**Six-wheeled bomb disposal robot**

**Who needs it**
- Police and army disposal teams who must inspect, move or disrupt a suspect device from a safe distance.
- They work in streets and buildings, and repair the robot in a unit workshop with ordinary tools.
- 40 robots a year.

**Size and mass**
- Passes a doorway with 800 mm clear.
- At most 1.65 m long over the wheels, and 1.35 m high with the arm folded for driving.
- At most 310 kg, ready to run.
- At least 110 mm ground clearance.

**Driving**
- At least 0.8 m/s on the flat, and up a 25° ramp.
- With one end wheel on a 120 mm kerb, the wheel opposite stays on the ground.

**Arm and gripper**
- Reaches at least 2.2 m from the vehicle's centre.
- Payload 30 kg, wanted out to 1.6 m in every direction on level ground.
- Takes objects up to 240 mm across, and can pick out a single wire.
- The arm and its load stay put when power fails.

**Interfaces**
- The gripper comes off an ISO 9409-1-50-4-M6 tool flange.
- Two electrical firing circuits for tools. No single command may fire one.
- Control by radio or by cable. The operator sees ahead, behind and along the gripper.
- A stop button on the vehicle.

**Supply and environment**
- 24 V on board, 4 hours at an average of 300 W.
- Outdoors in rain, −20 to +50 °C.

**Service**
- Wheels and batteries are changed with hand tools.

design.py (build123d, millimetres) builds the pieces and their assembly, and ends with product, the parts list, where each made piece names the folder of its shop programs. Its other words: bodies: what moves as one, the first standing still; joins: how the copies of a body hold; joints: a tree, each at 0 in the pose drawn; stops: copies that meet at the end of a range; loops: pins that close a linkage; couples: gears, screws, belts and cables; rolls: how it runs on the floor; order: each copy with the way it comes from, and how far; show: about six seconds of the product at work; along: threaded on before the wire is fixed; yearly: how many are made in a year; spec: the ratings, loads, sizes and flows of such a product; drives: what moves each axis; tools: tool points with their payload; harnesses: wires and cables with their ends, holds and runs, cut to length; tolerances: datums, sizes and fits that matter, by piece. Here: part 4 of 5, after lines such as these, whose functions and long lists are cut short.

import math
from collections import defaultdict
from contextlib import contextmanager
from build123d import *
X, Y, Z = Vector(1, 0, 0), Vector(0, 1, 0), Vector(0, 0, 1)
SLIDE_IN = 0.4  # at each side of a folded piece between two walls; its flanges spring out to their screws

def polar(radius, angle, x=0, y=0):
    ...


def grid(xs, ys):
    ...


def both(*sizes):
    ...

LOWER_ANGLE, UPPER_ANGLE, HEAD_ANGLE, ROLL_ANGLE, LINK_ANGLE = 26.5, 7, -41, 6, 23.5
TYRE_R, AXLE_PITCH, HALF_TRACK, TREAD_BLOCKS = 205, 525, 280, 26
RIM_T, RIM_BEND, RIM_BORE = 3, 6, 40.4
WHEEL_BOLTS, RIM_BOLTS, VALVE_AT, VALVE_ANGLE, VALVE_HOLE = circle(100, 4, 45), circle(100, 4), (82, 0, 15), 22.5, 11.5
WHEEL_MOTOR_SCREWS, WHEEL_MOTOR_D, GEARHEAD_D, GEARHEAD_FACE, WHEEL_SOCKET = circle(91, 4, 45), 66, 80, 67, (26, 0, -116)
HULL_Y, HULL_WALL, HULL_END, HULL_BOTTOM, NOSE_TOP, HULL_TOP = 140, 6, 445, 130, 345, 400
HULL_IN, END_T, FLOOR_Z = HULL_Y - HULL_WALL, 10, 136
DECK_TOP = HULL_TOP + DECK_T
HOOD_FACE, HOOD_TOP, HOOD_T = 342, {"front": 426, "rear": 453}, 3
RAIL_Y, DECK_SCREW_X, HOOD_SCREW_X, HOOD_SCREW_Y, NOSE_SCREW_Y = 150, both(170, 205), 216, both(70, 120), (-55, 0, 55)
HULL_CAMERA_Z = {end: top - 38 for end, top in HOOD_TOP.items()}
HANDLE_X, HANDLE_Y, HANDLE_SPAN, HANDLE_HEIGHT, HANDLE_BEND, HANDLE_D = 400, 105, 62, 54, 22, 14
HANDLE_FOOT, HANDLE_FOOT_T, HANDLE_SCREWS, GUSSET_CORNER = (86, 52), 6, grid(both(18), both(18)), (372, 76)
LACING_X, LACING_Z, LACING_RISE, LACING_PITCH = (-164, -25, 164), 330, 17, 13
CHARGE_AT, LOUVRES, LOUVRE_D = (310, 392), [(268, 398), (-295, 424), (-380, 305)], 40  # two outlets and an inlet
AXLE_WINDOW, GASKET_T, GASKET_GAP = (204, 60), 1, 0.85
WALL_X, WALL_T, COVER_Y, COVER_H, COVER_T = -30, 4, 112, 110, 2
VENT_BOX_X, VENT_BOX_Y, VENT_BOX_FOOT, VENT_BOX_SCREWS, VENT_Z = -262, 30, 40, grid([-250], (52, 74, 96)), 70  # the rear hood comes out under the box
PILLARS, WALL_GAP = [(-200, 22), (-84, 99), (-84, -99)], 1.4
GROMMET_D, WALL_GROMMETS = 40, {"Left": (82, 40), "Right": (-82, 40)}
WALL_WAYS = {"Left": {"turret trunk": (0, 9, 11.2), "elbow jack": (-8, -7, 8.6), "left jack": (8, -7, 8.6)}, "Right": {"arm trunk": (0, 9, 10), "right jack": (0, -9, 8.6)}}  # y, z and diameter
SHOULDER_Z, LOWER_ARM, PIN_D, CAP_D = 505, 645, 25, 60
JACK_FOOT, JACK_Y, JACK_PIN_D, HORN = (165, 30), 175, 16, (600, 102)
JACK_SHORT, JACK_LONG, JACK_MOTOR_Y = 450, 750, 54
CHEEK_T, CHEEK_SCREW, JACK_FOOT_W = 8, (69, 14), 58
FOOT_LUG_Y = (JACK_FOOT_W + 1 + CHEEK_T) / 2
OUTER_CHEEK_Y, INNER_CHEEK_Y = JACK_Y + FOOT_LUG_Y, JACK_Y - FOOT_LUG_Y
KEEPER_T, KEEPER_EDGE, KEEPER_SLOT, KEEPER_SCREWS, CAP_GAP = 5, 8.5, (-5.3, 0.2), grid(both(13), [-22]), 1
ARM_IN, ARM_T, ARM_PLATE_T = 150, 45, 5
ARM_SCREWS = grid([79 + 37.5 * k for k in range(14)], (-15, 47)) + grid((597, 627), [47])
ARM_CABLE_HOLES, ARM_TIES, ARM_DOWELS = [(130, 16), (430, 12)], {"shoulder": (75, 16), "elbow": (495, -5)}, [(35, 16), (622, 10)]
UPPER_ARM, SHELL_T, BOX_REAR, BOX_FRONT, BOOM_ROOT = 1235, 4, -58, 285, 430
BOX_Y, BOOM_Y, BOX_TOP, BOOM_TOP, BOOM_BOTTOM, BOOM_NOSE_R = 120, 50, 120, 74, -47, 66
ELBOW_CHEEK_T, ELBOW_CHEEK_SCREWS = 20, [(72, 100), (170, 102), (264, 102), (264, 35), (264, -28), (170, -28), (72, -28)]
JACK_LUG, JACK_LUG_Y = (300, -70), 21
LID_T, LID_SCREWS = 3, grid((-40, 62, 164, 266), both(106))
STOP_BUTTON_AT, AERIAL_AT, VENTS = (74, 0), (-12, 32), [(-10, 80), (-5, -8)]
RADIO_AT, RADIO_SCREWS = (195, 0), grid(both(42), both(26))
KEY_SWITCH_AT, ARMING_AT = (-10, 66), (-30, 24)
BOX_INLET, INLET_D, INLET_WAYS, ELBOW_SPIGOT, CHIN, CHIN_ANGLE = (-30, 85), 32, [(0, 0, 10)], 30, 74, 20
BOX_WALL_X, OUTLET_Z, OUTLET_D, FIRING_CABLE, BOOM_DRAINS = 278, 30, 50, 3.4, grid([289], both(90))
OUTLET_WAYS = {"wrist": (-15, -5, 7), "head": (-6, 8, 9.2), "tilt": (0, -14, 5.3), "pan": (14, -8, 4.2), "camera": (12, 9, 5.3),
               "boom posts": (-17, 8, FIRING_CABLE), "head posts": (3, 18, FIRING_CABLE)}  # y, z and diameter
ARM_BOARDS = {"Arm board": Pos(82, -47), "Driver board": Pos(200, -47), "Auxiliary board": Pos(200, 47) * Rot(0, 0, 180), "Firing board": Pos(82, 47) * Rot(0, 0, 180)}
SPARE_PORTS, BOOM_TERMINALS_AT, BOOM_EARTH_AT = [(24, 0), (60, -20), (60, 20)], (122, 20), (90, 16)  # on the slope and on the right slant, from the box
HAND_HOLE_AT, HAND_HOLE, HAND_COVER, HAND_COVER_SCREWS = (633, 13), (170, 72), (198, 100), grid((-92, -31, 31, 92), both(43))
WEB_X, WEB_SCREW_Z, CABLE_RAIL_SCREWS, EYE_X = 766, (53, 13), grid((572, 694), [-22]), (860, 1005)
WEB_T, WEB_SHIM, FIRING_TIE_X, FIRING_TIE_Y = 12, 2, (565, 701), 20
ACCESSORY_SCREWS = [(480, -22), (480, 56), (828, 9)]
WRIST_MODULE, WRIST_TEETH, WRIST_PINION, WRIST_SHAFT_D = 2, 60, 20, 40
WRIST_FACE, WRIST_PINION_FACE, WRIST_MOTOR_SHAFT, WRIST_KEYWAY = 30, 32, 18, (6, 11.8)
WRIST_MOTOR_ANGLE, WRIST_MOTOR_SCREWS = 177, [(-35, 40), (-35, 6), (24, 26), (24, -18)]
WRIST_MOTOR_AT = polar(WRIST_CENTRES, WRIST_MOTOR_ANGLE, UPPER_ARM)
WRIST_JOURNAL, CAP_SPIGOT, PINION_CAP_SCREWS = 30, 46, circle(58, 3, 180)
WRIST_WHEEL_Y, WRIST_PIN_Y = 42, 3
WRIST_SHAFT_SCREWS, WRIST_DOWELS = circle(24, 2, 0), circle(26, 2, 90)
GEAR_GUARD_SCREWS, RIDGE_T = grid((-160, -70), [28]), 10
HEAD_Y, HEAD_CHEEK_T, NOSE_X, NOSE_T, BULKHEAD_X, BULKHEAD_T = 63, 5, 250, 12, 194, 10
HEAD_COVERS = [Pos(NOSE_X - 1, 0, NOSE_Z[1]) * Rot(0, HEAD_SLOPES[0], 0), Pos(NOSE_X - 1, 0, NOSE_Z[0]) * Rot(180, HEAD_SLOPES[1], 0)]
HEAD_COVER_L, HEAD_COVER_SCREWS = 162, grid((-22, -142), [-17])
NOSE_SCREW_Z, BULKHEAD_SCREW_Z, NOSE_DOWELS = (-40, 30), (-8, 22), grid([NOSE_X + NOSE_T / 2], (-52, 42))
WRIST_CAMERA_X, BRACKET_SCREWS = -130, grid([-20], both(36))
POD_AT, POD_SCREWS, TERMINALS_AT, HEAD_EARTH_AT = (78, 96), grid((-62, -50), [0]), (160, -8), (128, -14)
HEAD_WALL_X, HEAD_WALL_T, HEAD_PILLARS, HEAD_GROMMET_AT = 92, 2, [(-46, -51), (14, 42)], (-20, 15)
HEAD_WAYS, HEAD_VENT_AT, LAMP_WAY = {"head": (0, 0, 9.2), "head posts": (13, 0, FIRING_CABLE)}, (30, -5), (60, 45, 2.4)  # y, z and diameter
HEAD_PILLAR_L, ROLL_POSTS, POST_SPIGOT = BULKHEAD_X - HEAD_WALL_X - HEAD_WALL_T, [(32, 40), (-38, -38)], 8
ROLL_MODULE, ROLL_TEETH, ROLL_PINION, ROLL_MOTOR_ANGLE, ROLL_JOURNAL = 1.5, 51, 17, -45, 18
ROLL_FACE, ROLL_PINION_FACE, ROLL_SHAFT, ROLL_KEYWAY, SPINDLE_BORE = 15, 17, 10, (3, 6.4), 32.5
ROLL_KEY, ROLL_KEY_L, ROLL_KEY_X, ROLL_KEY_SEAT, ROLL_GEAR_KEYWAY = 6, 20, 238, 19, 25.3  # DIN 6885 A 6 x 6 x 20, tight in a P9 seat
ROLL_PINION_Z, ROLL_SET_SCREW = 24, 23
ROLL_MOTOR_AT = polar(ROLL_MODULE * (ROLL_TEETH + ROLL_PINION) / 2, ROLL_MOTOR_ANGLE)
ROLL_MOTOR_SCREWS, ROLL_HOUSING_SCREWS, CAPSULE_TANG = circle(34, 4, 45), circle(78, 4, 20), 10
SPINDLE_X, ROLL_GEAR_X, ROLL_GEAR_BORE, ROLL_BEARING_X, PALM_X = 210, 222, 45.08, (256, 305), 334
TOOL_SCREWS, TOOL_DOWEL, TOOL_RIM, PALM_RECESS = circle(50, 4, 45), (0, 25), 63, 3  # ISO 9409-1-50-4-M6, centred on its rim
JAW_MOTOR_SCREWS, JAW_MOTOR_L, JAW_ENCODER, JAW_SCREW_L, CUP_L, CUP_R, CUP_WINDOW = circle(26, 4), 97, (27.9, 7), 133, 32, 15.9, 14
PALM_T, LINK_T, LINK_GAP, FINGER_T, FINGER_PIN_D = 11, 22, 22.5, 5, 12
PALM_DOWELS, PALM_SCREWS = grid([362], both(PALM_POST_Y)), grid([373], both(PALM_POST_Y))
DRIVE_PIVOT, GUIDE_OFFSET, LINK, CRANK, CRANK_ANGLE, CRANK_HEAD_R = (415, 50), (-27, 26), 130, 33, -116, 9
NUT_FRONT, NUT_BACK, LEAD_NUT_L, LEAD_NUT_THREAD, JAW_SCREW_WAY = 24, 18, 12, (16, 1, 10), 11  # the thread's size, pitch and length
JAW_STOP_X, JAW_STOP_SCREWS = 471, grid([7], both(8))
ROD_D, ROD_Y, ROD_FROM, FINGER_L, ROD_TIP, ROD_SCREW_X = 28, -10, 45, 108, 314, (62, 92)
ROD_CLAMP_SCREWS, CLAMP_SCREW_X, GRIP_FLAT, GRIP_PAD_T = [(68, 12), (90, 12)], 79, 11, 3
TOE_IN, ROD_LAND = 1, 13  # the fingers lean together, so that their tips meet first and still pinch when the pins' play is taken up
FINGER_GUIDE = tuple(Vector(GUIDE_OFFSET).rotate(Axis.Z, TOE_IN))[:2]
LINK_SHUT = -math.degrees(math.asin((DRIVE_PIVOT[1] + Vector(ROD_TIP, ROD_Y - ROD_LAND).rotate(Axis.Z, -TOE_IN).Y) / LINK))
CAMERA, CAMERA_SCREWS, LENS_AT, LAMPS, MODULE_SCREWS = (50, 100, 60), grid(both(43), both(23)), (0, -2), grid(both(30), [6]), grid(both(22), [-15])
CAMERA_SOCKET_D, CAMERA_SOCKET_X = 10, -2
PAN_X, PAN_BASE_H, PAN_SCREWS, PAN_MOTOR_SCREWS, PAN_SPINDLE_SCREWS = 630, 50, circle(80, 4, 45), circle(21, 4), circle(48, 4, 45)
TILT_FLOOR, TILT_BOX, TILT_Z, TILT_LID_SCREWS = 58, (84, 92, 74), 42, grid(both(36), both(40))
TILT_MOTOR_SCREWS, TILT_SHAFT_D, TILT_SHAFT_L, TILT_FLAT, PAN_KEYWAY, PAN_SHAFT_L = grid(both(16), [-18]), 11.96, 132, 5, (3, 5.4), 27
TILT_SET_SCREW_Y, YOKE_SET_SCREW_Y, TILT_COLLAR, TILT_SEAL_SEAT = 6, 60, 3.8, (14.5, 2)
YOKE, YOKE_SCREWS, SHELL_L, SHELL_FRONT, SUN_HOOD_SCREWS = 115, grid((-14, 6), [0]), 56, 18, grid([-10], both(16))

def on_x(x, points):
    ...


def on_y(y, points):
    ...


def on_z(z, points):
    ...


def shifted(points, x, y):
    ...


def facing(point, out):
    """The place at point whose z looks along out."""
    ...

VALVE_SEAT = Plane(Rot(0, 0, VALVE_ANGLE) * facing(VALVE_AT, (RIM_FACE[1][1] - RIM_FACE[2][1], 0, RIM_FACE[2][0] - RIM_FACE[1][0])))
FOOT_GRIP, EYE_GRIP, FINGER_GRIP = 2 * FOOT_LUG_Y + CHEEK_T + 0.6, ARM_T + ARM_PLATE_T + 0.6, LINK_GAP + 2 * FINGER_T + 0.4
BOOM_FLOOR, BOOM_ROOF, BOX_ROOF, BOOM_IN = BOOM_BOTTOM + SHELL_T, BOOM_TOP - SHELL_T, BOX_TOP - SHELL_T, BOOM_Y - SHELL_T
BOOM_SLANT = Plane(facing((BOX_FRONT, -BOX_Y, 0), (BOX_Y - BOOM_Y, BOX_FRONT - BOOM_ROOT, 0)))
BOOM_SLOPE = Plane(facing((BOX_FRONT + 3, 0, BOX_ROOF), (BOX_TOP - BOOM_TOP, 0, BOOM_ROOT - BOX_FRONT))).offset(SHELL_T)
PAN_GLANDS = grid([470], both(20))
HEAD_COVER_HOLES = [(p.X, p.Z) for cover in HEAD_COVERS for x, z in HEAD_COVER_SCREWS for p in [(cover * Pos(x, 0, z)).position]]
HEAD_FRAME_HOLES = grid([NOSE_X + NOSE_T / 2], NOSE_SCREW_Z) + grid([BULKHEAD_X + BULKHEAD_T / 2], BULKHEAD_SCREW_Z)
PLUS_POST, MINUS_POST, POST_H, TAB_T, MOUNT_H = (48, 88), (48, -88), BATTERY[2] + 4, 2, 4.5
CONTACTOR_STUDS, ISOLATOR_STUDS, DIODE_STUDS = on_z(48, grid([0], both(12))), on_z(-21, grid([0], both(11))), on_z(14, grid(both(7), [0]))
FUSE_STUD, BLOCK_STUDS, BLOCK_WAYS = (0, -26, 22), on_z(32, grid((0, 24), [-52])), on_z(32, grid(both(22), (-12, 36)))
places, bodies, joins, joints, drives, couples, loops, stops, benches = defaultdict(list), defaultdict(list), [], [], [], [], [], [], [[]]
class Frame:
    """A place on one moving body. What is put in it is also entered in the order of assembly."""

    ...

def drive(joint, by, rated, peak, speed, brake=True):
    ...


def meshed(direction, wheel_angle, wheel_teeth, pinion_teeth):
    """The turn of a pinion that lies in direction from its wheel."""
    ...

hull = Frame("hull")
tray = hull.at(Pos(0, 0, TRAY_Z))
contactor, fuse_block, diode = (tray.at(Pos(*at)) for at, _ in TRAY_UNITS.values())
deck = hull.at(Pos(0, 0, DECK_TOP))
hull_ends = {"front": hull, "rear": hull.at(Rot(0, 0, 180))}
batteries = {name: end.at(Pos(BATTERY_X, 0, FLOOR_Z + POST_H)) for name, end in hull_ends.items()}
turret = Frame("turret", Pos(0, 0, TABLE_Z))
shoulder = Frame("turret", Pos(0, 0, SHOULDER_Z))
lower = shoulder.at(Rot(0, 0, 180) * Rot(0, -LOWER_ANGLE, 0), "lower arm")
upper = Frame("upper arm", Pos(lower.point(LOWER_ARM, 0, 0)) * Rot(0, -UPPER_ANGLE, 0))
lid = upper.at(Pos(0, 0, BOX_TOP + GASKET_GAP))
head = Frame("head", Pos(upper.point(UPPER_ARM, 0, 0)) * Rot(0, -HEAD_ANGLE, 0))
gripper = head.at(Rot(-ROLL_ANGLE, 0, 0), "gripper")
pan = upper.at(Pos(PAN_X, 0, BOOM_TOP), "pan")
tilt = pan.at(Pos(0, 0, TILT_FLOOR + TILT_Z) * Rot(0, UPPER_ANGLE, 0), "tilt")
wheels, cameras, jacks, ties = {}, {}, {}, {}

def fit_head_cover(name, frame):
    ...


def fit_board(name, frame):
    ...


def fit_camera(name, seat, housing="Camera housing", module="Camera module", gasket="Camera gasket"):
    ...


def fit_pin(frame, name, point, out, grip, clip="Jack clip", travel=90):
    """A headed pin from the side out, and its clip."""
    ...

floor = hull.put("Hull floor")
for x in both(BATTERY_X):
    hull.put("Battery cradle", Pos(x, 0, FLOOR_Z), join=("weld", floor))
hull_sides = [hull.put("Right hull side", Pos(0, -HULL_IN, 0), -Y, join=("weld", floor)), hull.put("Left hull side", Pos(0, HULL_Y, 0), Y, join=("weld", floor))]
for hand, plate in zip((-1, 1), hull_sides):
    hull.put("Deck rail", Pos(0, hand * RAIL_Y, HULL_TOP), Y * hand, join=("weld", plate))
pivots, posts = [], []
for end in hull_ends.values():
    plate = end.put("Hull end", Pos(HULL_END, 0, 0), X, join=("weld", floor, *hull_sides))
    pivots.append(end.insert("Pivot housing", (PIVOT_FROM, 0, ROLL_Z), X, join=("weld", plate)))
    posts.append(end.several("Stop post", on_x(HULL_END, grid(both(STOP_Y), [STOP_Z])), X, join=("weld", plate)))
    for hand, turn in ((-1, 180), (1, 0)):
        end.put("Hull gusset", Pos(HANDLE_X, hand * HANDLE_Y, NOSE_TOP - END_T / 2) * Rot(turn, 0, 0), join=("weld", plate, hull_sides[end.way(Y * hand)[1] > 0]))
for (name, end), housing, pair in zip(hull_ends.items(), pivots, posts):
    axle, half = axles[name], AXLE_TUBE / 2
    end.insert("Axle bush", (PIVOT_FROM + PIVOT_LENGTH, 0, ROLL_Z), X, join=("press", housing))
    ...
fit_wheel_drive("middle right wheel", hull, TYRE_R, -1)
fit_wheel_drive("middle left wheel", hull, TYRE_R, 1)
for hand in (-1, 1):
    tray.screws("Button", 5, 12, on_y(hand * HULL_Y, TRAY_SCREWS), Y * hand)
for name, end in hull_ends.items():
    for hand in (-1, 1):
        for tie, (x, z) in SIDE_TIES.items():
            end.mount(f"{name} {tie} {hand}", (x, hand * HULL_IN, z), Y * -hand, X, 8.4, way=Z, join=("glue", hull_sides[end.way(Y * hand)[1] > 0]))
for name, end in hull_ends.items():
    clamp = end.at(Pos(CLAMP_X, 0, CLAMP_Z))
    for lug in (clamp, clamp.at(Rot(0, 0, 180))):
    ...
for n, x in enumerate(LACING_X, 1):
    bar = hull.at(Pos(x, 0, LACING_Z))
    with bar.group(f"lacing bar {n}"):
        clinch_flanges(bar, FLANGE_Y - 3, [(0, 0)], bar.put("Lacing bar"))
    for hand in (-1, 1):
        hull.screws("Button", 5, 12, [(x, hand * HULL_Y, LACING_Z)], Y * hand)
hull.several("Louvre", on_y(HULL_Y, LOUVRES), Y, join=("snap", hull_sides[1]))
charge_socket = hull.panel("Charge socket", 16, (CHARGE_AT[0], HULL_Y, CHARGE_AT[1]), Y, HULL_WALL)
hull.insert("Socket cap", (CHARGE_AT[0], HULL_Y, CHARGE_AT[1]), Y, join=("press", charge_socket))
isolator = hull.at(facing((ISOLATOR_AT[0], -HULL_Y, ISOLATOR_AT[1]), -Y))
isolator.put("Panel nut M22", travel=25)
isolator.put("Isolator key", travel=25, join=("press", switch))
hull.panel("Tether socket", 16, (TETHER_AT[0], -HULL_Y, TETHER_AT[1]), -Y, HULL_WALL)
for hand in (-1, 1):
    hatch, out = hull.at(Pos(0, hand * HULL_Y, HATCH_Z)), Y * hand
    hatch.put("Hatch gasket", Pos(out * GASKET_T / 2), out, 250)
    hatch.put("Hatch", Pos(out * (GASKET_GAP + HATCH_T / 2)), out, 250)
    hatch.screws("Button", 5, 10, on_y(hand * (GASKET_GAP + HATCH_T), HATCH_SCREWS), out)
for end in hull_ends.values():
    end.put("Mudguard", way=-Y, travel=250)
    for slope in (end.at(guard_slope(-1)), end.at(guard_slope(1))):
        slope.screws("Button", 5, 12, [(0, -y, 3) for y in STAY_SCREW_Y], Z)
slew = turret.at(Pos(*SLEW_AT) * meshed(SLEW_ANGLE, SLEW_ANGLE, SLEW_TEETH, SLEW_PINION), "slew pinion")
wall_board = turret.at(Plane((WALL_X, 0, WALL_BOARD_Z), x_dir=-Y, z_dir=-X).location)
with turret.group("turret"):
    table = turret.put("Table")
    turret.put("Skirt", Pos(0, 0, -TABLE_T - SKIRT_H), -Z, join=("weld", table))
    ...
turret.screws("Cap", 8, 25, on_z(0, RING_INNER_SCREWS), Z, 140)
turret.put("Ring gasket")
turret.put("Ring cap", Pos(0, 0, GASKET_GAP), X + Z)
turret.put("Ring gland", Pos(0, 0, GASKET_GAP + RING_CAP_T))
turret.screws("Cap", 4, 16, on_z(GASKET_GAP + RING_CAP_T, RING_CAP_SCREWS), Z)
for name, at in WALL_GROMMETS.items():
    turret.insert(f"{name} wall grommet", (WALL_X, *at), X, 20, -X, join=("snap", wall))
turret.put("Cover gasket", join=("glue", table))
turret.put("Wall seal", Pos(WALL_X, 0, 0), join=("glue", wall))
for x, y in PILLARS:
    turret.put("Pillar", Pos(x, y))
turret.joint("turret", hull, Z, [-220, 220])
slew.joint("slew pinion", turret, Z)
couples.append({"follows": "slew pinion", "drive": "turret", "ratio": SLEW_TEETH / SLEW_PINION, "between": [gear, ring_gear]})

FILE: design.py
# Hoods; like the deck they are bedded on a non-setting sealant
for name, end in hull_ends.items():
    with end.group(f"{name} hood", X + Z * 2.5):
        end.put(f"{name.capitalize()} hood")
        eye = end.at(Pos(HOOD_FACE + HOOD_T, 0, HULL_CAMERA_Z[name]))
        fit_camera(name, eye, "Rear camera housing" if name == "rear" else "Camera housing")
        eye.screws("Button", 4, 10, on_x(-HOOD_T, CAMERA_SCREWS), -X)
    end.screws("Button", 5, 12, on_z(DECK_TOP + HOOD_T, grid([HOOD_SCREW_X], HOOD_SCREW_Y)) + on_z(NOSE_TOP + HOOD_T, grid([HULL_END - END_T / 2], NOSE_SCREW_Y)), Z)
    for n, y in enumerate(both(HANDLE_Y), 1):
        handle = end.at(Pos(HANDLE_X, y, NOSE_TOP + HOOD_T))
        with handle.group(f"{name} handle {n}", Z, 100):
            foot = handle.put("Handle foot")
            handle.put("Handle", Pos(0, 0, HANDLE_FOOT_T), join=("weld", foot))
        handle.screws("Cap", 6, 20, on_z(HANDLE_FOOT_T, HANDLE_SCREWS), Z)

# Turret cover; once it is on, the rear hood comes off 45 up along its slope and then straight out, under the vent box
with turret.group("turret cover"):
    cover = turret.put("Turret cover")
    back = turret.put("Cover back", Pos(0, 0, GASKET_GAP), -X, join=("weld", cover))
    halves = []
    for hand, name in ((-1, "Right vent side"), (1, "Left vent side")):
        with turret.group(name.lower(), -X, 60):
            halves.append(turret.put(name, join=("weld", back, *halves)))
            turret.clinch(5, on_y(hand * (VENT_BOX_Y - 3), VENT_BOX_SCREWS), Y * -hand, halves[-1])
    turret.put("Vent cover", way=-X)
    for hand in (-1, 1):
        turret.screws("Button", 5, 10, on_y(hand * (VENT_BOX_Y + SLIDE_IN / 2 + COVER_T), VENT_BOX_SCREWS), Y * hand)
turret.screws("Button", 5, 12, on_z(COVER_H + COVER_T, PILLARS), Z)

# Lower arms
ARM_OUT = ARM_IN + ARM_T + ARM_PLATE_T
for hand, name in ((-1, "Right lower arm"), (1, "Left lower arm")):
    out, face, inside = Y * hand, hand * (OUTER_CHEEK_Y + CHEEK_T / 2 + CAP_GAP), INNER_CHEEK_Y - CHEEK_T / 2
    with lower.group(name.lower(), Z, 200):  # this frame looks backward
        arm = lower.put(name, Pos(out * -ARM_IN))
        lower.put("Arm plate", Pos(out * (ARM_PLATE_T / 2 - ARM_OUT)), -out)
        lower.screws("Button", 5, 12, on_y(-hand * ARM_OUT, ARM_SCREWS), -out)
        lower.dowels(6, 16, on_y(hand * (16 - ARM_OUT), ARM_DOWELS), -out, arm)
        lower.insert("Shoulder bush", out * -ARM_OUT, -out, join=("press", arm))
        lower.insert("Shoulder bush", out * -ARM_IN, out, join=("press", arm))
        if hand > 0:
            for tie, (x, z) in ARM_TIES.items():
                lower.mount(tie, (x, -ARM_IN, z), Y, X, travel=60, join=("glue", arm))
    shoulder.put("Shoulder pin", Plane(out * inside, x_dir=-Z, z_dir=out).location, out, 100)
    shoulder.put("Pin keeper", Pos(out * (inside - KEEPER_T / 2)))
    shoulder.by_way_of(X * 45, Z * 100)
    shoulder.screws("Button", 5, 12, on_y(hand * (inside - KEEPER_T), KEEPER_SCREWS), -out)
    shoulder.insert("Pivot cap", (0, face, 0), out)
    shoulder.screws("Countersunk", 8, 20, [(0, face + hand * 10, 0)], out)
lower.joint("shoulder", turret, -Y, [0, 110])

# Jacks: all three stand on the turret
for name, y, target, eye in (("elbow jack", 0, upper, upper.point(JACK_LUG[0], 0, JACK_LUG[1])), ("right jack", -JACK_Y, lower, lower.point(HORN[0], JACK_Y, HORN[1])),
                             ("left jack", JACK_Y, lower, lower.point(HORN[0], -JACK_Y, HORN[1]))):
    foot, hand = Vector(shoulder.point(JACK_FOOT[0], y, JACK_FOOT[1])), 1 if y > 0 else -1
    line = Vector(eye) - foot
    case = Frame(name, Plane(foot, x_dir=line, z_dir=line.cross(Y) * -hand).location)
    rod = case.at(Pos(line.length, 0, 0), f"{name} rod")
    jacks[name] = case, case.put("Jack", way=Z * hand), rod.put("Jack rod", along_with=True)
    fit_pin(shoulder, "Foot pin", (JACK_FOOT[0], y + hand * (FOOT_LUG_Y + CHEEK_T / 2), JACK_FOOT[1]), Y * hand, FOOT_GRIP)
    case.joint(f"{name} foot", turret, Y)
    rod.joint(name, case, X, [0, round(JACK_LONG - line.length)] if target is upper else [round(JACK_SHORT - line.length), 0], "slide")
    loops.append({"between": [rod.body, target.body], "at": eye, "axis": [0, 1, 0]})
drive("shoulder", jacks["right jack"][1:], 1400, 1800, 5)  # the right and left jacks drive it together, and give more than this at every angle
drive("elbow jack", jacks["elbow jack"][1:], 15000, 18000, 12.5)

# Upper arm (TIG welded), with the wrist drive
wrist_motor = upper.at(Pos(*on_y(-BOOM_IN, [WRIST_MOTOR_AT])))
wrist_pinion = upper.at(facing(*on_y(WRIST_WHEEL_Y + 1 - WRIST_PINION_FACE, [WRIST_MOTOR_AT]), Y)
                        * meshed(-WRIST_MOTOR_ANGLE, UPPER_ANGLE - HEAD_ANGLE, WRIST_TEETH, WRIST_PINION), "wrist pinion")
slant, hand_hole = upper.at(BOOM_SLANT.location), upper.at(facing(*on_y(BOOM_Y, [HAND_HOLE_AT]), Y))
with upper.group("upper arm"):
    floor = upper.put("Boom floor", Pos(0, 0, BOOM_FLOOR))
    for y in both(JACK_LUG_Y):
        upper.put("Jack lug", Pos(JACK_LUG[0], y, JACK_LUG[1]), -Z, join=("weld", floor))
    boom_sides = [upper.put("Right boom side", join=("weld", floor)), upper.put("Left boom side", join=("weld", floor))]
    back = upper.put("Box back", Pos(BOX_REAR, 0, 0), join=("weld", floor, *boom_sides))
    box_wall = upper.put("Box wall", Pos(BOX_WALL_X, 0, 0), join=("weld", floor, *boom_sides))
    roof = upper.put("Boom top", join=("weld", back, box_wall, *boom_sides))
    bosses = [upper.insert("Wrist boss", (UPPER_ARM, hand * BOOM_IN, 0), Y * hand, join=("weld", plate)) for hand, plate in zip((-1, 1), boom_sides)]
    for x in EYE_X:
        upper.put("Lashing eye", Pos(x, -BOOM_Y, BOOM_BOTTOM - 14), -Y, join=("weld", boom_sides[0]))
    for hand, plate in zip((-1, 1), boom_sides):
        upper.clinch(6, on_y(hand * (BOX_Y - SHELL_T), ELBOW_CHEEK_SCREWS), Y * -hand, plate)
        upper.by_way_of(Y * -hand * 40, X * -20, Z * 180)
    upper.mount("box", (BOX_REAR + SHELL_T, BOX_INLET[1], 45), X, Z, join=("glue", back))
    upper.by_way_of(X * 45, Z * 100)
    upper.put("Cable rail", Pos(0, -BOOM_IN, 0), X, 760)
    upper.screws("Button", 6, 16, on_y(-BOOM_Y, CABLE_RAIL_SCREWS), -Y)
    upper.put("Boom web", Pos(WEB_X, 0, 0))
    upper.by_way_of(Y * WEB_SHIM / 2 - Z * 1.5, X * 560)
    upper.screws("Button", 6, 16, [(WEB_X, 0, BOOM_TOP)], Z)
    upper.screws("Button", 6, 16, on_y(-BOOM_Y, grid([WEB_X], WEB_SCREW_Z)), -Y)
    upper.put("Web shim", Pos(WEB_X, BOOM_IN, 0))
    upper.by_way_of(X * -100, Z * -20, Y * 40)
    upper.screws("Button", 6, 16, on_y(BOOM_Y, grid([WEB_X], WEB_SCREW_Z)), Y)
    upper.screws("Button", 6, 8, on_y(-BOOM_Y, ACCESSORY_SCREWS), -Y)
    for n, x in enumerate(FIRING_TIE_X, 1):
        upper.mount(f"firing {n}", (x, FIRING_TIE_Y, BOOM_FLOOR), Z, X, FIRING_CABLE, join=("glue", floor))
        upper.by_way_of(X * (HAND_HOLE_AT[0] - x) + Z * 50, Y * 80)
    motor = wrist_motor.put("Wrist gearmotor", way=X, travel=400), wrist_pinion.put("Wrist output", Pos(0, 0, -3), along_with=True)
    wrist_motor.dowels(8, 20, [(0, 20 - SHELL_T, 0)], -Y, motor[0])
    upper.mount("wrist", (UPPER_ARM - 16, -BOOM_IN, 50), Y, X - Z * 0.15, way=X, join=("glue", boom_sides[0]))
    upper.mount("firing 3", (UPPER_ARM - 42, -11, BOOM_ROOF), -Z, X, FIRING_CABLE, way=X, join=("glue", roof))
    gear = wrist_pinion.put("Wrist pinion")
    cap = upper.at(facing(*on_y(BOOM_Y, [WRIST_MOTOR_AT]), Y))
    cap.put("Pinion cap")
    cap.screws("Button", 4, 10, on_z(5, PINION_CAP_SCREWS), Z)
    wrist_motor.screws("Button", 8, 16, on_y(-SHELL_T, WRIST_MOTOR_SCREWS), -Y)
    for hand, name, housing in zip((-1, 1), ("Right elbow cheek", "Left elbow cheek"), bosses):
        out, face = Y * hand, hand * (BOX_Y + ELBOW_CHEEK_T)
        upper.insert("Wrist bush", (UPPER_ARM, hand * (BOOM_IN + 14), 0), out, join=("press", housing))
        with upper.group(name.lower(), out, 50):
            cheek = upper.put(name, Pos(0, hand * BOX_Y, 0))
            upper.insert("Elbow bush", (0, face, 0), out, join=("press", cheek))
        upper.screws("Button", 6, 30, on_y(face, ELBOW_CHEEK_SCREWS), out)
    wheel = head.put("Wrist wheel", facing((0, WRIST_WHEEL_Y, 0), -Y), X.rotate(Axis.Y, HEAD_ANGLE - UPPER_ANGLE))
    shaft = head.insert("Wrist shaft", (0, 0, 0), -Y, 140)
    head.insert("Wrist pin", (-30, WRIST_PIN_Y, 0), X, 110, join=("press", wheel, shaft))
    with upper.group("gear guard", X, 220):
        guard = upper.put("Gear guard", Pos(UPPER_ARM, 0, 0))
        upper.put("Guard wall", Pos(UPPER_ARM, 0, 0), -Y, join=("weld", guard))
        upper.put("Guard ridge", Pos(UPPER_ARM, BOOM_IN, BOOM_TOP + 2), join=("weld", guard))
    upper.screws("Button", 4, 6, on_z(BOOM_TOP + 2, shifted(GEAR_GUARD_SCREWS, UPPER_ARM, 0)), Z)
    for name, place in ARM_BOARDS.items():
        fit_board(name, upper.at(Pos(0, 0, BOOM_FLOOR) * place))
    upper.panel("Key switch", 22, (BOX_REAR, *KEY_SWITCH_AT), -X, SHELL_T)
    upper.insert("Arming socket", (BOX_REAR, *ARMING_AT), -X)
    upper.insert("Arming plug", (BOX_REAR, *ARMING_AT), -X)
    upper.at(BOOM_SLOPE.location).several("Blanking plug", on_z(0, SPARE_PORTS), Z)
    slant.put("Tool terminals", Pos(*BOOM_TERMINALS_AT), travel=30)
    slant.screws("Button", 6, 8, on_z(0, [BOOM_EARTH_AT]), Z)
    upper.insert("Rating plate", (BOX_REAR, 60, 24), -X, join=("glue", back))
lower.insert("Elbow shaft", (LOWER_ARM, 0, 0), Y, 420)
for hand in (-1, 1):
    lower.insert("Pivot cap", (LOWER_ARM, hand * ARM_OUT, 0), Y * hand)
    lower.screws("Countersunk", 8, 20, [(LOWER_ARM, hand * (ARM_OUT + 10), 0)], Y * hand)
    lower.screws("Set", 8, 20, [(LOWER_ARM, hand * (ARM_IN + ARM_T / 2), -PIN_D / 2 - 19.98)], -Z)
    fit_pin(lower, "Eye pin", (HORN[0], hand * ARM_OUT, HORN[1]), Y * hand, EYE_GRIP)
fit_pin(upper, "Eye pin", (JACK_LUG[0], -JACK_LUG_Y - CHEEK_T / 2, JACK_LUG[1]), -Y, EYE_GRIP)
upper.joint("elbow", lower, -Y)  # it doesn't turn all round: like the jacks' feet and the gripper's links, it goes as far as its loop lets it
head.joint("wrist pitch", upper, -Y, [UPPER_ANGLE - HEAD_ANGLE - 90, UPPER_ANGLE - HEAD_ANGLE + 90])
wrist_pinion.joint("wrist pinion", upper, -Z)
couples.append({"follows": "wrist pinion", "drive": "wrist pitch", "ratio": -WRIST_TEETH / WRIST_PINION, "between": [gear, wheel]})
drive("wrist pitch", motor, 285, 400, 12)

# Head: roll spindle, its drive, cheeks and covers; the nose plate's metal faces are bedded on sealant
nose = head.at(facing((NOSE_X + NOSE_T, 0, 0), X))
roll_pinion = head.at(facing((BULKHEAD_X + 3, *ROLL_MOTOR_AT), X) * meshed(ROLL_MOTOR_ANGLE, -ROLL_ANGLE, ROLL_TEETH, ROLL_PINION), "roll pinion")
HEAD_OUT = HEAD_Y + HEAD_CHEEK_T
with head.group("head", X, 200):
    housing = nose.put("Roll housing")
    inner = []
    for x, way in zip(ROLL_BEARING_X, (-X, X)):
        if inner:
            gripper.insert("Roll spacer", (ROLL_BEARING_X[0] + 7, 0, 0), X)
        head.put("Roll bearing outer", facing((x, 0, 0), X), way, join=("press", housing))
        inner.append(gripper.put("Roll bearing inner", facing((x, 0, 0), X), along_with=True))
    head.insert("Roll seal", (ROLL_BEARING_X[1] + 7, 0, 0), X, join=("press", housing))
    with head.group("nose plate", -X, 50):
        plate = head.put("Nose plate", Pos(NOSE_X, 0, 0))
        head.insert("Pinion bush", (NOSE_X, *ROLL_MOTOR_AT), X, way=-X, join=("press", plate))
        head.several("Roll post", on_x(NOSE_X, ROLL_POSTS), -X, join=("press", plate))
        head.put("Nose seal", Pos(NOSE_X, 0, 0), -X, join=("glue", plate))
    head.screws("Cap", 5, 20, on_x(NOSE_X, ROLL_HOUSING_SCREWS), -X)
    spindle = gripper.insert("Roll spindle", (SPINDLE_X, 0, 0), X, 130, join=("press", *inner))
    gripper.insert("Roll key", (ROLL_KEY_X, ROLL_KEY_SEAT, 0), Y, 15, join=("press", spindle))
    wheel = gripper.put("Roll gear", facing((ROLL_GEAR_X, 0, 0), X), -X)
    gripper.insert("Locknut", (ROLL_GEAR_X, 0, 0), -X)
    with head.group("roll drive", -X, 80):
        head.put("Bulkhead", Pos(BULKHEAD_X, 0, 0))
        motor = head.put("Roll gearmotor", facing((BULKHEAD_X, *ROLL_MOTOR_AT), X), -X), roll_pinion.put("Roll output", along_with=True)
        head.screws("Cap", 4, 16, on_x(BULKHEAD_X + BULKHEAD_T, shifted(ROLL_MOTOR_SCREWS, *ROLL_MOTOR_AT)), X)
        gear = roll_pinion.put("Roll pinion", Pos(0, 0, ROLL_PINION_Z))
        roll_pinion.screws("Set", 4, 4, [(0, -ROLL_SHAFT / 2 - 3.99, ROLL_PINION_Z + ROLL_SET_SCREW)], -Y)
    head.several("Head pillar", on_x(BULKHEAD_X, HEAD_PILLARS), -X)
    with head.group("head wall", -X, 150):
        head_wall = head.put("Head wall", Pos(HEAD_WALL_X, 0, 0))
        head.put("Head seal", Pos(HEAD_WALL_X + HEAD_WALL_T, 0, 0), X, join=("glue", head_wall))
        head.insert("Vent patch", (HEAD_WALL_X + HEAD_WALL_T, *HEAD_VENT_AT), X, join=("glue", head_wall))
    head.screws("Button", 5, 10, on_x(HEAD_WALL_X, HEAD_PILLARS), -X)
    head.insert("Head grommet", (HEAD_WALL_X, *HEAD_GROMMET_AT), X, 20, -X, join=("snap", head_wall))
    for hand, name in ((-1, "Right head cheek"), (1, "Left head cheek")):
        out, pod = Y * hand, head.at(Pos(POD_AT[0], hand * (HEAD_OUT + 12), POD_AT[1]))
        with head.group(name.lower(), out, 60):
            cheek = head.put(name, Pos(0, HEAD_OUT if hand > 0 else -HEAD_Y, 0))
            if hand < 0:
                head.screws("Button", 5, 10, on_y(-HEAD_OUT, [HEAD_EARTH_AT]), out)
                head.panel("Tool terminals", 16, (TERMINALS_AT[0], -HEAD_OUT, TERMINALS_AT[1]), out, HEAD_CHEEK_T)
            pod.put("Lamp pod", way=out)
            pod.screws("Cap", 4, 30, on_y(hand * 12, POD_SCREWS), out)
        head.screws("Button", 5, 16, on_y(hand * HEAD_OUT, HEAD_FRAME_HOLES), out)
        head.dowels(6, 16, on_y(hand * (HEAD_OUT - 16), NOSE_DOWELS), out, plate)
for hand in (-1, 1):
    head.screws("Button", 8, 16, on_y(hand * HEAD_OUT, WRIST_SHAFT_SCREWS), Y * hand)
    head.dowels(8, 20, on_y(hand * (HEAD_OUT - 20), WRIST_DOWELS), Y * hand, shaft)
for n, hand in enumerate((-1, 1), 1):
    head.insert("Spot lamp", (POD_AT[0], hand * (HEAD_OUT + 12), POD_AT[1]), X, join=("glue", f"Lamp pod-{n}"))
head_top = head.at(HEAD_COVERS[0])
with head_top.group("head top", Z - X * 0.25, 100):
    bracket = head_top.at(Pos(WRIST_CAMERA_X, 0, 0))
    sheet = fit_head_cover("Head top", head_top)
    bracket.clinch(5, on_z(-3, BRACKET_SCREWS), -Z, sheet)
    with bracket.group("camera bracket", Z, 50):
        bracket.put("Camera bracket")
        eye = bracket.at(Pos(0, 0, CAMERA[2] / 2 + 6))
        fit_camera("wrist", eye)
        eye.screws("Button", 4, 10, on_x(-3, CAMERA_SCREWS), -X)
    bracket.screws("Button", 5, 10, on_z(3, BRACKET_SCREWS), Z)
    head_top.put("Notch grommet", Pos(-HEAD_COVER_L, 0, 0), -X, 30, join=("glue", sheet))
head_bottom = head.at(HEAD_COVERS[1])
with head_bottom.group("head bottom", Z - X * 0.12, 60):
    fit_head_cover("Head bottom", head_bottom)
for hand in (-1, 1):
    head.screws("Button", 5, 10, on_y(hand * HEAD_OUT, HEAD_COVER_HOLES), Y * hand)
gripper.at(Pos(NOSE_X, 0, 0)).joint("gripper roll", head, X)
roll_pinion.joint("roll pinion", head, Z)
couples.append({"follows": "roll pinion", "drive": "gripper roll", "ratio": -ROLL_TEETH / ROLL_PINION, "between": [gear, wheel]})
drive("gripper roll", motor, 43, 64, 40)


# Gripper
def nut_x(link_angle):
    return polar(CRANK, link_angle + CRANK_ANGLE, DRIVE_PIVOT[0])[0]


palm = gripper.at(facing((PALM_X, 0, 0), X))
jaw_screw = palm.at(Pos(0, 0, 3), "jaw screw")
jaw_nut = gripper.at(Pos(nut_x(LINK_ANGLE), 0, 0), "jaw nut")
motor_cup = palm.at(facing((0, 0, -JAW_MOTOR_L), -Z))
capsule = head.at(facing((PALM_X - JAW_MOTOR_L - CUP_L, 0, 0), X))
PLATE_OUT = LINK_GAP / 2 + FINGER_T
palm.dowels(6, 16, [(*TOOL_DOWEL, -6)], Z, spindle)
with palm.group("palm", Z, 180):
    posts = palm.put("Palm")
    motor = palm.put("Jaw gearmotor", way=-Z), jaw_screw.put("Jaw screw", along_with=True)
    palm.screws("Cap", 3, 16, on_z(PALM_T, JAW_MOTOR_SCREWS), Z)
    cup = motor_cup.put("Motor cup", join=("glue", motor[0]))
    capsule.put("Capsule", way=-Z)
    capsule.at(body=gripper.body).put("Capsule rotor", along_with=True, join=("press", cup))
palm.screws("Hexagon", 6, 18, on_z(PALM_T, TOOL_SCREWS), Z)
with jaw_nut.group("jaw nut", X, 150):
    jaw_nut.put("Jaw nut")
    nut = jaw_nut.insert("Lead nut", (NUT_FRONT, 0, 0), X)
for out in (-Z, Z):
    gripper.put("Palm plate", facing(out * LINK_GAP / 2, out), out)
    gripper.screws("Button", 5, 12, on_z(out.Z * PLATE_OUT, PALM_SCREWS), out)
gripper.dowels(6, 32, on_z(-16, PALM_DOWELS), Z, posts)
jaw_stop = gripper.put("Jaw stop", Pos(JAW_STOP_X, 0, 0), X)
for out in (-Z, Z):
    gripper.screws("Button", 5, 12, on_z(out.Z * PLATE_OUT, shifted(JAW_STOP_SCREWS, JAW_STOP_X, 0)), out)
JAW_RANGE = [round(x - nut_x(LINK_ANGLE), 2) for x in (nut_x(LINK_SHUT), JAW_STOP_X - LEAD_NUT_L - NUT_FRONT)]
jaw_nut.joint("jaws", gripper, X, JAW_RANGE, "slide")
stops += [{"joint": "jaws", "at": at, "between": pair} for at, pair in zip(JAW_RANGE, (["Finger rod-1", "Finger rod-2"], [nut, jaw_stop]))]
jaw_screw.joint("jaw screw", gripper, Z)
couples.append({"follows": "jaw screw", "drive": "jaws", "ratio": -180, "between": [motor[1], nut]})
drive("jaws", motor, 5000, 6000, 2.5, brake=False)  # 520 N a finger when shut, and more as it opens; the screw locks itself
for name, turn in (("left", 0), ("right", 180)):
    hand = gripper.at(Rot(turn, 0, 0) * Pos(*DRIVE_PIVOT))
    up = -Z if turn else Z
    crank = hand.at(Rot(0, 0, LINK_ANGLE), f"{name} drive link")
    guide = hand.at(Pos(*GUIDE_OFFSET) * Rot(0, 0, LINK_ANGLE), f"{name} guide link")
    finger = hand.at(Pos(*polar(LINK, LINK_ANGLE)) * Rot(0, 0, -TOE_IN), f"{name} finger")
    crank.put("Drive link", way=Y.rotate(Axis.Z, -LINK_ANGLE))
    guide.put("Guide link", way=Y)
    with finger.group(f"{name} finger", X, 100):
        faces = [finger.put("Finger rod", Pos(0, ROD_Y, 0))]
        for z, out in ((-PLATE_OUT, -Z), (LINK_GAP / 2, Z)):
            faces.append(finger.put("Finger plate", Pos(0, 0, z), out))
            finger.screws("Button", 8, 14, on_z(out.Z * PLATE_OUT, grid(ROD_SCREW_X, [ROD_Y])), out)
        finger.put("Rod clamp", way=Y)
        for out in (-Z, Z):
            finger.screws("Button", 5, 12, on_z(out.Z * PLATE_OUT, ROD_CLAMP_SCREWS), out)
        finger.screws("Hexagon", 6, 20, [(CLAMP_SCREW_X, ROD_Y + ROD_D / 2 + 20, 0)], Y)
        finger.put("Grip pad", Pos(0, ROD_Y - GRIP_FLAT, 0), -Y, join=("glue", *faces))
    for frame, guide_pin in ((hand, GUIDE_OFFSET), (finger, FINGER_GUIDE)):
        for x, y in ((0, 0), guide_pin):
            fit_pin(frame, "Finger pin", (x, y, up.Z * PLATE_OUT), up, FINGER_GRIP, "Finger clip", 40)
    crank.joint(crank.body, gripper, Z)
    guide.joint(guide.body, gripper, Z)
    finger.joint(finger.body, crank, Z)
    loops.append({"between": [guide.body, finger.body], "at": finger.point(*FINGER_GUIDE, 0), "axis": finger.way(Z)})
    loops.append({"between": [jaw_nut.body, crank.body], "type": "slot", "at": crank.point(*polar(CRANK, CRANK_ANGLE), 0), "axis": hand.way(Z), "along": hand.way(Y)})

# Pan-tilt camera
pan_base, tilt_box = pan.at(body=upper.body), pan.at(Pos(0, 0, TILT_FLOOR))
shell = tilt.at(Pos(SHELL_FRONT, 0, YOKE))
with pan.group("pan base"):
    base = pan_base.put("Pan base")
    pan_motor = pan_base.put("Pan gearmotor", Pos(0, 0, 27), -Z), pan.put("Pan output", Pos(0, 0, 30), along_with=True)
    pan_base.screws("Button", 3, 10, on_z(32, PAN_MOTOR_SCREWS), Z)
    pan_base.put("Pan bearing outer", Pos(0, 0, PAN_BASE_H - 12), join=("press", base))
    inner = pan.put("Pan bearing inner", Pos(0, 0, PAN_BASE_H - 12), along_with=True)
pan_base.screws("Cap", 4, 20, on_z(16, PAN_SCREWS), Z)
pan.put("Pan spindle", Pos(0, 0, PAN_BASE_H), join=("press", inner))
housing = tilt_box.put("Tilt housing")
tilt_box.screws("Button", 4, 10, on_z(5, PAN_SPINDLE_SCREWS), Z)
tilt_box.screws("Button", 3, 10, [(0, 0, 5)], Z)
tilt_bushes = [tilt_box.insert("Tilt bush", (0, hand * TILT_BOX[1] / 2, TILT_Z), Y * hand, join=("press", housing)) for hand in (-1, 1)]
tilt_motor = tilt_box.put("Tilt gearmotor", Pos(0, 40, TILT_Z)), tilt.put("Tilt output", facing((0, TILT_SET_SCREW_Y, 0), -Y), along_with=True)
tilt_box.screws("Sealing", 4, 10, on_y(TILT_BOX[1] / 2, shifted(TILT_MOTOR_SCREWS, 0, TILT_Z)), Y)
tilt.insert("Tilt shaft", (0, 0, 0), -Y, 140)
tilt.screws("Set", 4, 5, [(0, TILT_SET_SCREW_Y, TILT_FLAT + 5)], Z)

for hand, seat in zip((-1, 1), tilt_bushes):
    tilt_box.insert("Tilt seal", (0, hand * (TILT_BOX[1] / 2 + TILT_COLLAR - TILT_SEAL_SEAT[1] + 0.75), TILT_Z), Y * hand, 30, join=("press", seat))
tilt_box.insert("Gland", (-TILT_BOX[0] / 2, -15, 30), -X)
tilt_box.put("Tilt gasket", Pos(0, 0, TILT_BOX[2]))
tilt_box.put("Tilt lid", Pos(0, 0, TILT_BOX[2] + GASKET_GAP))
tilt_box.screws("Button", 4, 10, on_z(TILT_BOX[2] + GASKET_GAP + 3, TILT_LID_SCREWS), Z)
for hand, name in ((-1, "Right yoke arm"), (1, "Left yoke arm")):
    tilt.put(name, Pos(0, hand * CAMERA[1] / 2, 0), Y * hand)
    tilt.screws("Set", 6, 20, [(TILT_FLAT + 20, hand * YOKE_SET_SCREW_Y, 0)], X)
shell.put("Camera shell")
for hand in (-1, 1):
    tilt.screws("Button", 5, 12, on_y(hand * (CAMERA[1] / 2 + 5), shifted(YOKE_SCREWS, 0, YOKE)), Y * hand)
shell.insert("Gland", (-SHELL_L, 0, 0), -X)
for p in on_z(BOOM_TOP, PAN_GLANDS):
    upper.insert("Gland", p, Z)
fit_camera("top", shell, module="Zoom module", gasket="Shell gasket")
shell.screws("Cap", 4, 30, on_x(-22, CAMERA_SCREWS), -X)
shell.put("Sun hood")
shell.screws("Button", 4, 6, on_z(CAMERA[2] / 2 + 2, SUN_HOOD_SCREWS), Z)
pan.joint("camera pan", upper, Z, [-180, 180])
tilt.joint("camera tilt", pan, -Y, [-45, 90])
drive("camera pan", pan_motor, 3, 4.5, 30, brake=False)
drive("camera tilt", tilt_motor, 3, 4.5, 30, brake=False)  # the worm locks itself

# Covers of the boom and the elbow box
hand_hole.put("Hand gasket", travel=40)
hand_hole.put("Hand cover", Pos(0, 0, GASKET_GAP), travel=40)
hand_hole.screws("Button", 4, 10, on_z(GASKET_GAP + 2, HAND_COVER_SCREWS), Z)
upper.insert("Inlet grommet", (*BOX_INLET, BOOM_BOTTOM), Z, 20, join=("snap", floor), way=-Z)
upper.insert("Outlet grommet", (BOX_WALL_X, 0, OUTLET_Z), X, 20, join=("snap", box_wall), way=-X)
upper.put("Lid gasket", Pos(0, 0, BOX_TOP))
with lid.group("lid"):
    lid.put("Lid")
    lid.panel("Stop button", 22, (*STOP_BUTTON_AT, LID_T), Z, LID_T)
    lid.panel("Aerial", 16, (*AERIAL_AT, LID_T), Z, LID_T)
    for p in on_z(LID_T, VENTS):
        lid.insert("Breather", p, Z)
    lid.put("Radio", Pos(*RADIO_AT), -Z)
    lid.screws("Sealing", 4, 10, on_z(LID_T, shifted(RADIO_SCREWS, *RADIO_AT)), Z)
lid.screws("Button", 4, 10, on_z(LID_T, LID_SCREWS), Z)

# Wheels
tyres = []
for name, (_, wheel, _) in wheels.items():
    middle = wheel.at(Pos(0, 0, HALF_TRACK - HULL_Y))
    with middle.group(name, Z, 150):
        rim = middle.put("Outer rim")
        middle.put("Valve", VALVE_SEAT.location, -VALVE_SEAT.z_dir, 40, join=("snap", rim))
        tyre = middle.put("Tyre", way=-Z, join=("press", rim))  # the beads are stretched on their seats, and the air holds them to the flanges
        middle.put("Rim seal", way=-Z)
        middle.put("Inner rim", Rot(180, 0, 0), -Z, join=("press", tyre))
        middle.screws("Button", 8, 16, on_z(RIM_T, RIM_BOLTS), Z)
        middle.several("Rim nut", on_z(-RIM_T, RIM_BOLTS), -Z)
    middle.screws("Hexagon", 12, 20, on_z(RIM_T, WHEEL_BOLTS), Z)
    tyres.append([name, tyre])


# ---------------------------------------------------------------- wiring
# Rails. VBAT: 24 V from two 12 V batteries, each with 125 A on its plus post, through the isolator. The capped charge socket reaches them through a blocking diode and 15 A.
# VM: VBAT behind the contactor, through the fuse block: 40 A to each wheel board (35 A rated, 65 A for seconds) and 30 A to the control board, which passes 25 A up the slip ring.
# The arm board fuses its inlet at 20 A, the wrist at 15 A and the auxiliary board at 10 A; each brake and each small motor has a fuse of its own.
# VL: VBAT fused at 5 A on the contactor's stud, for each board's 5 V and 3.3 V and the control boards' 12 V, 2 A (cameras, lamps, radio).
# STOP: VL through the key switch and the stop button, in every trunk. It feeds the contactor's coil and precharge, and opens a gate on each driver board and the auxiliary board.
# Without it the bridges are off and the brakes fall, whatever the controllers do; coasting motors give no more than their own 24 V, so VM needs no chopper. The gates also shut above 32 V.
# Firing supply: STOP through the arming plug and the guard's switch. Without it the tool posts are shorted. Each pair of posts has a screened twisted pair of its own.
# Driver board-1: front wheels. -2: rear wheels. -3: middle wheels. -4: the two shoulder jacks, kept in step by their potentiometers. -5: turret, elbow jack. -6: wrist.
# Each of their leads carries three phases (a wheel's 17 A on two contacts each), the brake and the Hall sensors; those of the arm also the potentiometer that gives its place at power-up.
# Auxiliary board: roll, jaws, pan, tilt, with current limits of 3.5, 2.9, 0.6 and 0.6 A in hardware. Firing board: the two pairs of tool posts, each isolated, armed first and then fired by two controllers together.
# Control board: hull cameras, isolated tether, contactor, precharge, inclinometer. Arm board: top and wrist cameras, radio, key, stop button, lamps.
# The currents beside the wires are the motors' rated ones. All boards talk over CAN

TRUNK = ["VM", "VM", "VM", "VL", "CANH", "VID", "GND", "GND", "GND", "STOP", "CANL", "VIDG"]
BRUSHLESS_LEAD = ["U{}", "U{}", "V{}", "V{}", "FEED{}", "W{}", "W{}", "+5V", "GND", "A{}", "B{}", "C{}", "POT{}", "BRAKE{}"]
AUXILIARY_LEADS = {ref: ["MA{}", *middle, "MB{}", "+5V", "GND", "A{}", "B{}"]
                   for ref, middle in {"J3": ("FEED{}", "BRAKE{}"), "J4": ("", ""), "J5": ("", "POT{}"), "J6": ("", "POT{}")}.items()}
CAMERA_LEAD, LINK_LEAD = ["+12V", "GND", "VIDEO{}", "CONTROL{}"], ["+12V", "GND", "CANH", "CANL", "VID", "VIDG"]
TETHER_LEAD, FIRING_LEAD, STOP_LEAD = ["LINEA", "LINEB", "LINEGND", "PICTUREA", "PICTUREB"], ["POSTA{}", "POSTB{}", "SCREEN{}"], ["KEY", "STOP", "PRESSED", "GND"]
COLOURS = {net: colour for colour, nets in {
    "red": "VM MA{} U{} FEED{}", "blue": "MB{} W{} C{}", "black": "GND LINEGND SCREEN{}", "orange": "VL +5V +12V", "violet": "STOP BRAKE{} POSTA{}", "yellow": "CANH A{} V{} LINEA",
    "green": "CANL B{} LINEB", "white": "VID VIDEO{} POT{} PICTUREA", "brown": "VIDG CONTROL{} PICTUREB", "grey": "LAMP POSTB{}"}.items() for net in nets.split()}
WHEEL_PINS, SINGLE_PINS = (*range(1, 13), 14), (1, 3, 5, 6, *range(8, 15))
FREE_LENGTHS = {  # from each end or hold to the next
    "Battery link": [130, 195, 150, 155], "Fuse to isolator": [135], "Isolator to contactor": [105, 165], "Contactor to fuse block": [51], "Battery minus": [155, 155],
    "Rear supply": [140], "Middle supply": [130], "Supply": [125, 135], "Front supply": [130], "Charge lead": [205, 160, 120], "Diode to fuse": [175, 165, 120], "Contactor coil": [155],
    "Front right wheel lead": [260, 110, 365], "Front left wheel lead": [150, 110, 365], "Front camera lead": [130, 90, 110], "Rear left wheel lead": [260, 110, 365],
    "Rear right wheel lead": [150, 110, 365], "Rear camera lead": [220, 150, 95, 130], "Middle right wheel lead": [235], "Middle left wheel lead": [200], "Rear trunk": [140, 100],
    "Middle trunk": [260], "Front trunk": [90, 135], "Deck trunk": [215], "Tether lead": [210, 150, 195], "Turret trunk": [210, 180, 28], "Shoulder trunk": [170],
    "Turret motor lead": [75], "Elbow jack lead": [125, 110, 205], "Left jack lead": [130, 110, 205], "Right jack lead": [130, 110, 205], "Arm trunk": [140, 110, 190, 460, 225, 95, 310],
    "Wrist trunk": [155], "Auxiliary trunk": [260], "Firing trunk": [155], "Key switch lead": [160], "Stop button lead": [165], "Arming lead": [135], "Radio lead": [215], "Aerial lead": [175],
    "Wrist motor lead": [110, 360, 345], "Boom posts lead": [315, 130], "Boom harness": [125, 140, 255, 230, 330, 35],
    "Head harness": [35, 570, 345, 120, 120, 150, 31, 95, 43, 75, 155, 43, 75], "Jaw motor lead": [70], "Pan motor lead": [130, 415], "Tilt motor lead": [170, 260, 500, 58],
    "Top camera lead": [270, 265, 520, 44], "Firing lead": [260, 310, 38], "Head posts lead": [38, 525, 505, 100],
}
harnesses = []


def socket(board, ref, **more):
    return {"board": board, "ref": ref, "keyed": "numbered sleeve", **more}


def terminal(frame, copy, by, point, out, **more):
    return {"on": copy, "by": by, "at": frame.point(*point), "out": frame.way(out), **more}


def gland(frame, copy, point, out):
    return {"by": copy, "at": frame.point(*(Vector(point) + out * 10)), "along": frame.way(out)}


def outlet(name):
    y, z, _ = OUTLET_WAYS[name]
    return {"by": "Outlet grommet-1", "at": upper.point(BOX_WALL_X + SHELL_T / 2, y, OUTLET_Z + z), "along": upper.way(X), "after": "Outlet grommet-1"}


def wall_way(name):
    side = next(side for side, ways in WALL_WAYS.items() if name in ways)
    (y, z), = shifted([WALL_WAYS[side][name]], *WALL_GROMMETS[side])
    return {"by": f"{side} wall grommet-1", "at": turret.point(WALL_X + WALL_T / 2, y, z), "along": turret.way(X), "after": f"{side} wall grommet-1"}


def led(frame, *points):
    return [frame.point(*p) for p in points]


def laced(bar, y, bundle):
    return {"tie": f"Lacing bar-{bar + 1}", "at": [LACING_X[bar], LACING_PITCH * round(y / LACING_PITCH), LACING_Z + LACING_RISE + bundle / 2 + 0.3], "along": [1, 0, 0]}


def harness(name, after, stations, runs, wires=(), cables=(), cover=None, bare=()):
    """stations: ends and shared holds by name. Each run has its stations, holds and the points that it is led past, in turn; bare runs have no cover."""
    stations, lengths, laid = dict(stations), iter(FREE_LENGTHS.get(name, [])), []
    for run in [*runs, *bare]:
        via = []
        for stop in run:
            if isinstance(stop, list):
                via.append(stop)
                continue
            key = stop if isinstance(stop, str) else f"hold {len(stations)}"
            stations.setdefault(key, ties.get(key, stop))
            via += [key] if stop is run[-1] else [key, next(lengths, 0)]
        laid.append({"via": via, "cover": cover} if cover and run in runs else via)
    ends = {k: s for k, s in stations.items() if "along" not in s}
    harnesses.append({"name": name, "after": after, "ends": ends, "holds": {k: s for k, s in stations.items() if k not in ends}, "runs": laid, "wires": list(wires), "cables": list(cables)})


def lead(name, after, a, way, b, **cores):
    harness(name, after, {"a": a, "b": b}, [["a", *way, "b"]], **cores)


def cores(nets, number, sizes, pins=None, a="a", b="b", far_pins=None):
    """sizes: gauge and amps by net; the rest are signals."""
    pins = pins or [pin for pin, net in enumerate(nets, 1) if net]
    return [[net.format(number), f"{a}.{pin}", f"{b}.{far}", f"AWG{gauge} silicone {COLOURS[net]}", amps]
            for pin, far in zip(pins, far_pins or range(1, 25)) for net in [nets[pin - 1]] for gauge, amps in [sizes.get(net, (26, 0.02))]]


def brushless(ref, gauge, amps, pins=None, **ends):
    sizes = {**dict.fromkeys(("U{}", "V{}", "W{}"), (gauge, amps)), **dict.fromkeys(("FEED{}", "BRAKE{}"), (24, 0.4))}
    return {"wires": cores(BRUSHLESS_LEAD, int(ref[1]) - 2, sizes, pins, **ends), "cover": "braid"}


def brushed(ref, gauge, amps, **ends):
    return cores(AUXILIARY_LEADS[ref], int(ref[1]) - 2, {"MA{}": (gauge, amps), "MB{}": (gauge, amps), "FEED{}": (26, 0.3), "BRAKE{}": (26, 0.3)}, **ends)


def cable(kind, d, nets, pins, number="", amps=0.3, a="a", b="b", far_pins=None):
    return [{"kind": kind, "d": d, "from": a, "to": b, "cores": [[nets[pin - 1].format(number), str(pin), str(far), COLOURS[nets[pin - 1]], amps] for pin, far in zip(pins, far_pins or pins)]}]


def trunk(gauge, amps, supply="VM"):
    wires = [[net.replace("VM", supply), f"a.{pin}", f"b.{pin}", f"AWG{size} silicone {COLOURS[net]}", load] for pin, net in enumerate(TRUNK, 1)
             for size, load in {"VM": [(gauge, amps)], "GND": [(gauge, amps)], "VL": [(20, 1)], "STOP": [(20, 0.2)]}.get(net, [])]
    return {"wires": wires, "cables": cable("4x0.14 screened robot cable", 4.4, TRUNK, (5, 11, 6, 12), amps=0.05), "cover": "braid"}


def bus(pins):
    return {"wires": cores(TRUNK, "", {"VL": (20, 0.5), "STOP": (20, 0.2), "GND": (20, 0.5)}, pins, far_pins=pins), "cover": "twisted"}


def firing_cable(number):
    return cable("2x0.14 screened twisted-pair robot cable with drain wire", FIRING_CABLE, FIRING_LEAD, range(1, 4), number, 0.1)


def camera_cable(number, **ends):
    return cable("4x0.14 screened robot cable", 3.8, CAMERA_LEAD, range(1, 5), number, **ends)


def camera_plug(name, **more):
    return terminal(*cameras[name], "M8 4", (CAMERA_SOCKET_X, 0, 0), -X, **more)


def wheel_plug(name):
    case, _, copy = wheels[name]
    return terminal(case, copy, "Mini-Fit 2x7", WHEEL_SOCKET, X, row=case.way(Y), keyed="numbered sleeve")


def ring(frame, copy, point, out, size=6, stud=Z):
    return terminal(frame, copy, f"ring M{size}", point, out, row=frame.way(stud))


HULL_CONTROL, ARM_CONTROL, AUXILIARY, FIRING = "Control board-1", "Arm board-1", "Auxiliary board-1", "Firing board-1"
FRONT_DRIVER, REAR_DRIVER, MIDDLE_DRIVER, SHOULDER_DRIVER, TURRET_DRIVER, WRIST_DRIVER = (f"Driver board-{n}" for n in range(1, 7))
HULL_WIRED, TURRET_WIRED = "Tether socket-1", "Ring gland-1"

# Supply
front_fuse, rear_fuse = (frame.at(Pos(*PLUS_POST)) for frame in batteries.values())
live_stud = contactor.at(Pos(CONTACTOR_STUDS[0]))
for name, net, a, way, b in (
        ("Battery link", "MID", ring(front_fuse, "Main fuse-1", FUSE_STUD, -X), [laced(2, 78, 8.9), laced(1, 78, 8.9), laced(0, 52, 8.9), *led(hull, (-262, 42, 362))],
         ring(batteries["rear"], "Battery-2", MINUS_POST, Y)),
        ("Fuse to isolator", "FUSED", ring(rear_fuse, "Main fuse-2", FUSE_STUD, X + Y * 0.5), led(hull, (-328, -88, 392), (-318, -106, 426)),
         ring(isolator, "Isolator-1", ISOLATOR_STUDS[1], -X + Y * 0.3, stud=-Z)),
        ("Isolator to contactor", "VBAT", ring(isolator, "Isolator-1", ISOLATOR_STUDS[0], X - Y * 0.6, stud=-Z), [laced(0, -104, 8.9)], ring(live_stud, "Contactor-1", (0, 0, TAB_T + 5.2), -X)),
        ("Contactor to fuse block", "VM", ring(contactor, "Contactor-1", CONTACTOR_STUDS[1], Y), [], ring(fuse_block, "Fuse block-1", BLOCK_STUDS[0], -Y)),
        ("Battery minus", "GND", ring(batteries["front"], "Battery-1", MINUS_POST, Y), [*led(hull, (262, -42, 362)), laced(2, -26, 8.9), *led(hull, (90, -12, 315))],
         ring(fuse_block, "Fuse block-1", BLOCK_STUDS[1], X))):
    lead(name, HULL_WIRED, a, way, b, wires=[[net, "a.1", "b.1", f"25 mm2 silicone {'black' if net == 'GND' else 'red'}", 105]])
for name, board, ref, grounds, amps, (x, y, z), way in (
        ("Rear supply", REAR_DRIVER, "J5", (3, 4), 17, BLOCK_WAYS[0], (-62, -8, 328)), ("Middle supply", MIDDLE_DRIVER, "J5", (3, 4), 17, BLOCK_WAYS[1], (-62, 54, 328)),
        ("Supply", HULL_CONTROL, "J1", (5, 6), 12, BLOCK_WAYS[2], (48, -6, 328)), ("Front supply", FRONT_DRIVER, "J5", (3, 4), 17, BLOCK_WAYS[3], (62, 54, 328))):
    ends, runs = {"a": socket(board, ref), "b": terminal(fuse_block, "Fuse block-1", "screw", (x, y, z), Z, pitch=6, row=[0, 1, 0])}, [["a", *led(hull, way), "b"]]
    wires = [[net, f"a.{pin}", f"b.{k}", f"AWG12 silicone {COLOURS[net]}", amps] for k, (net, pin) in enumerate(zip(("VM", "VM", "GND", "GND"), (1, 2, *grounds)), 1)]
    if board == HULL_CONTROL:
        ends["logic"] = terminal(live_stud, "Logic fuse-1", "screw", (28, 0, 20), Z)
        runs.append(["a", *led(hull, (58, -62, 335), (36, -98, 348)), "logic"])
        wires.append(["VL", "a.4", "logic.1", "AWG16 silicone orange", 3])
    harness(name, HULL_WIRED, ends, runs, wires)
harness("Charge lead", HULL_WIRED,
        {"a": terminal(hull, "Charge socket-1", "screw", (CHARGE_AT[0], HULL_Y - 18, CHARGE_AT[1]), -Y, pitch=6), "bar": laced(2, 26, 7),
         "minus": ring(fuse_block.at(Pos(0, 0, 5)), "Fuse block-1", BLOCK_STUDS[1], X + Y), "diode": ring(diode, "Charge diode-1", DIODE_STUDS[1], X, 4)},
        [["a", *led(hull, (285, 85, 396), (235, 40, 385)), "bar"], ["bar", *led(hull, (90, 12, 310)), "minus"], ["bar", *led(hull, (138, 18, 335), (165, 8, 295)), "diode"]],
        [["CHARGE", "a.1", "diode.1", "AWG14 silicone red", 10], ["GND", "a.2", "minus.1", "AWG14 silicone black", 10]])
lead("Diode to fuse", HULL_WIRED, ring(diode, "Charge diode-1", DIODE_STUDS[0], -X, 4), [*led(hull, (60, 4, 300)), laced(1, 26, 3.7), laced(0, -39, 3.7)],
     terminal(rear_fuse, "Main fuse-2", "screw", (-12, -50, 14), -X), wires=[["CHARGED", "a.1", "b.1", "AWG14 silicone red", 10]])
lead("Contactor coil", HULL_WIRED, socket(HULL_CONTROL, "J11"), led(hull, (125, -62, 305), (60, -80, 298)), terminal(contactor, "Contactor-1", "lead", (22, 0, 30), X),
     wires=[["STOP", "a.1", "b.1", "AWG20 silicone violet", 0.2], ["OUT", "a.2", "b.2", "AWG20 silicone grey", 0.2]], cover="twisted")
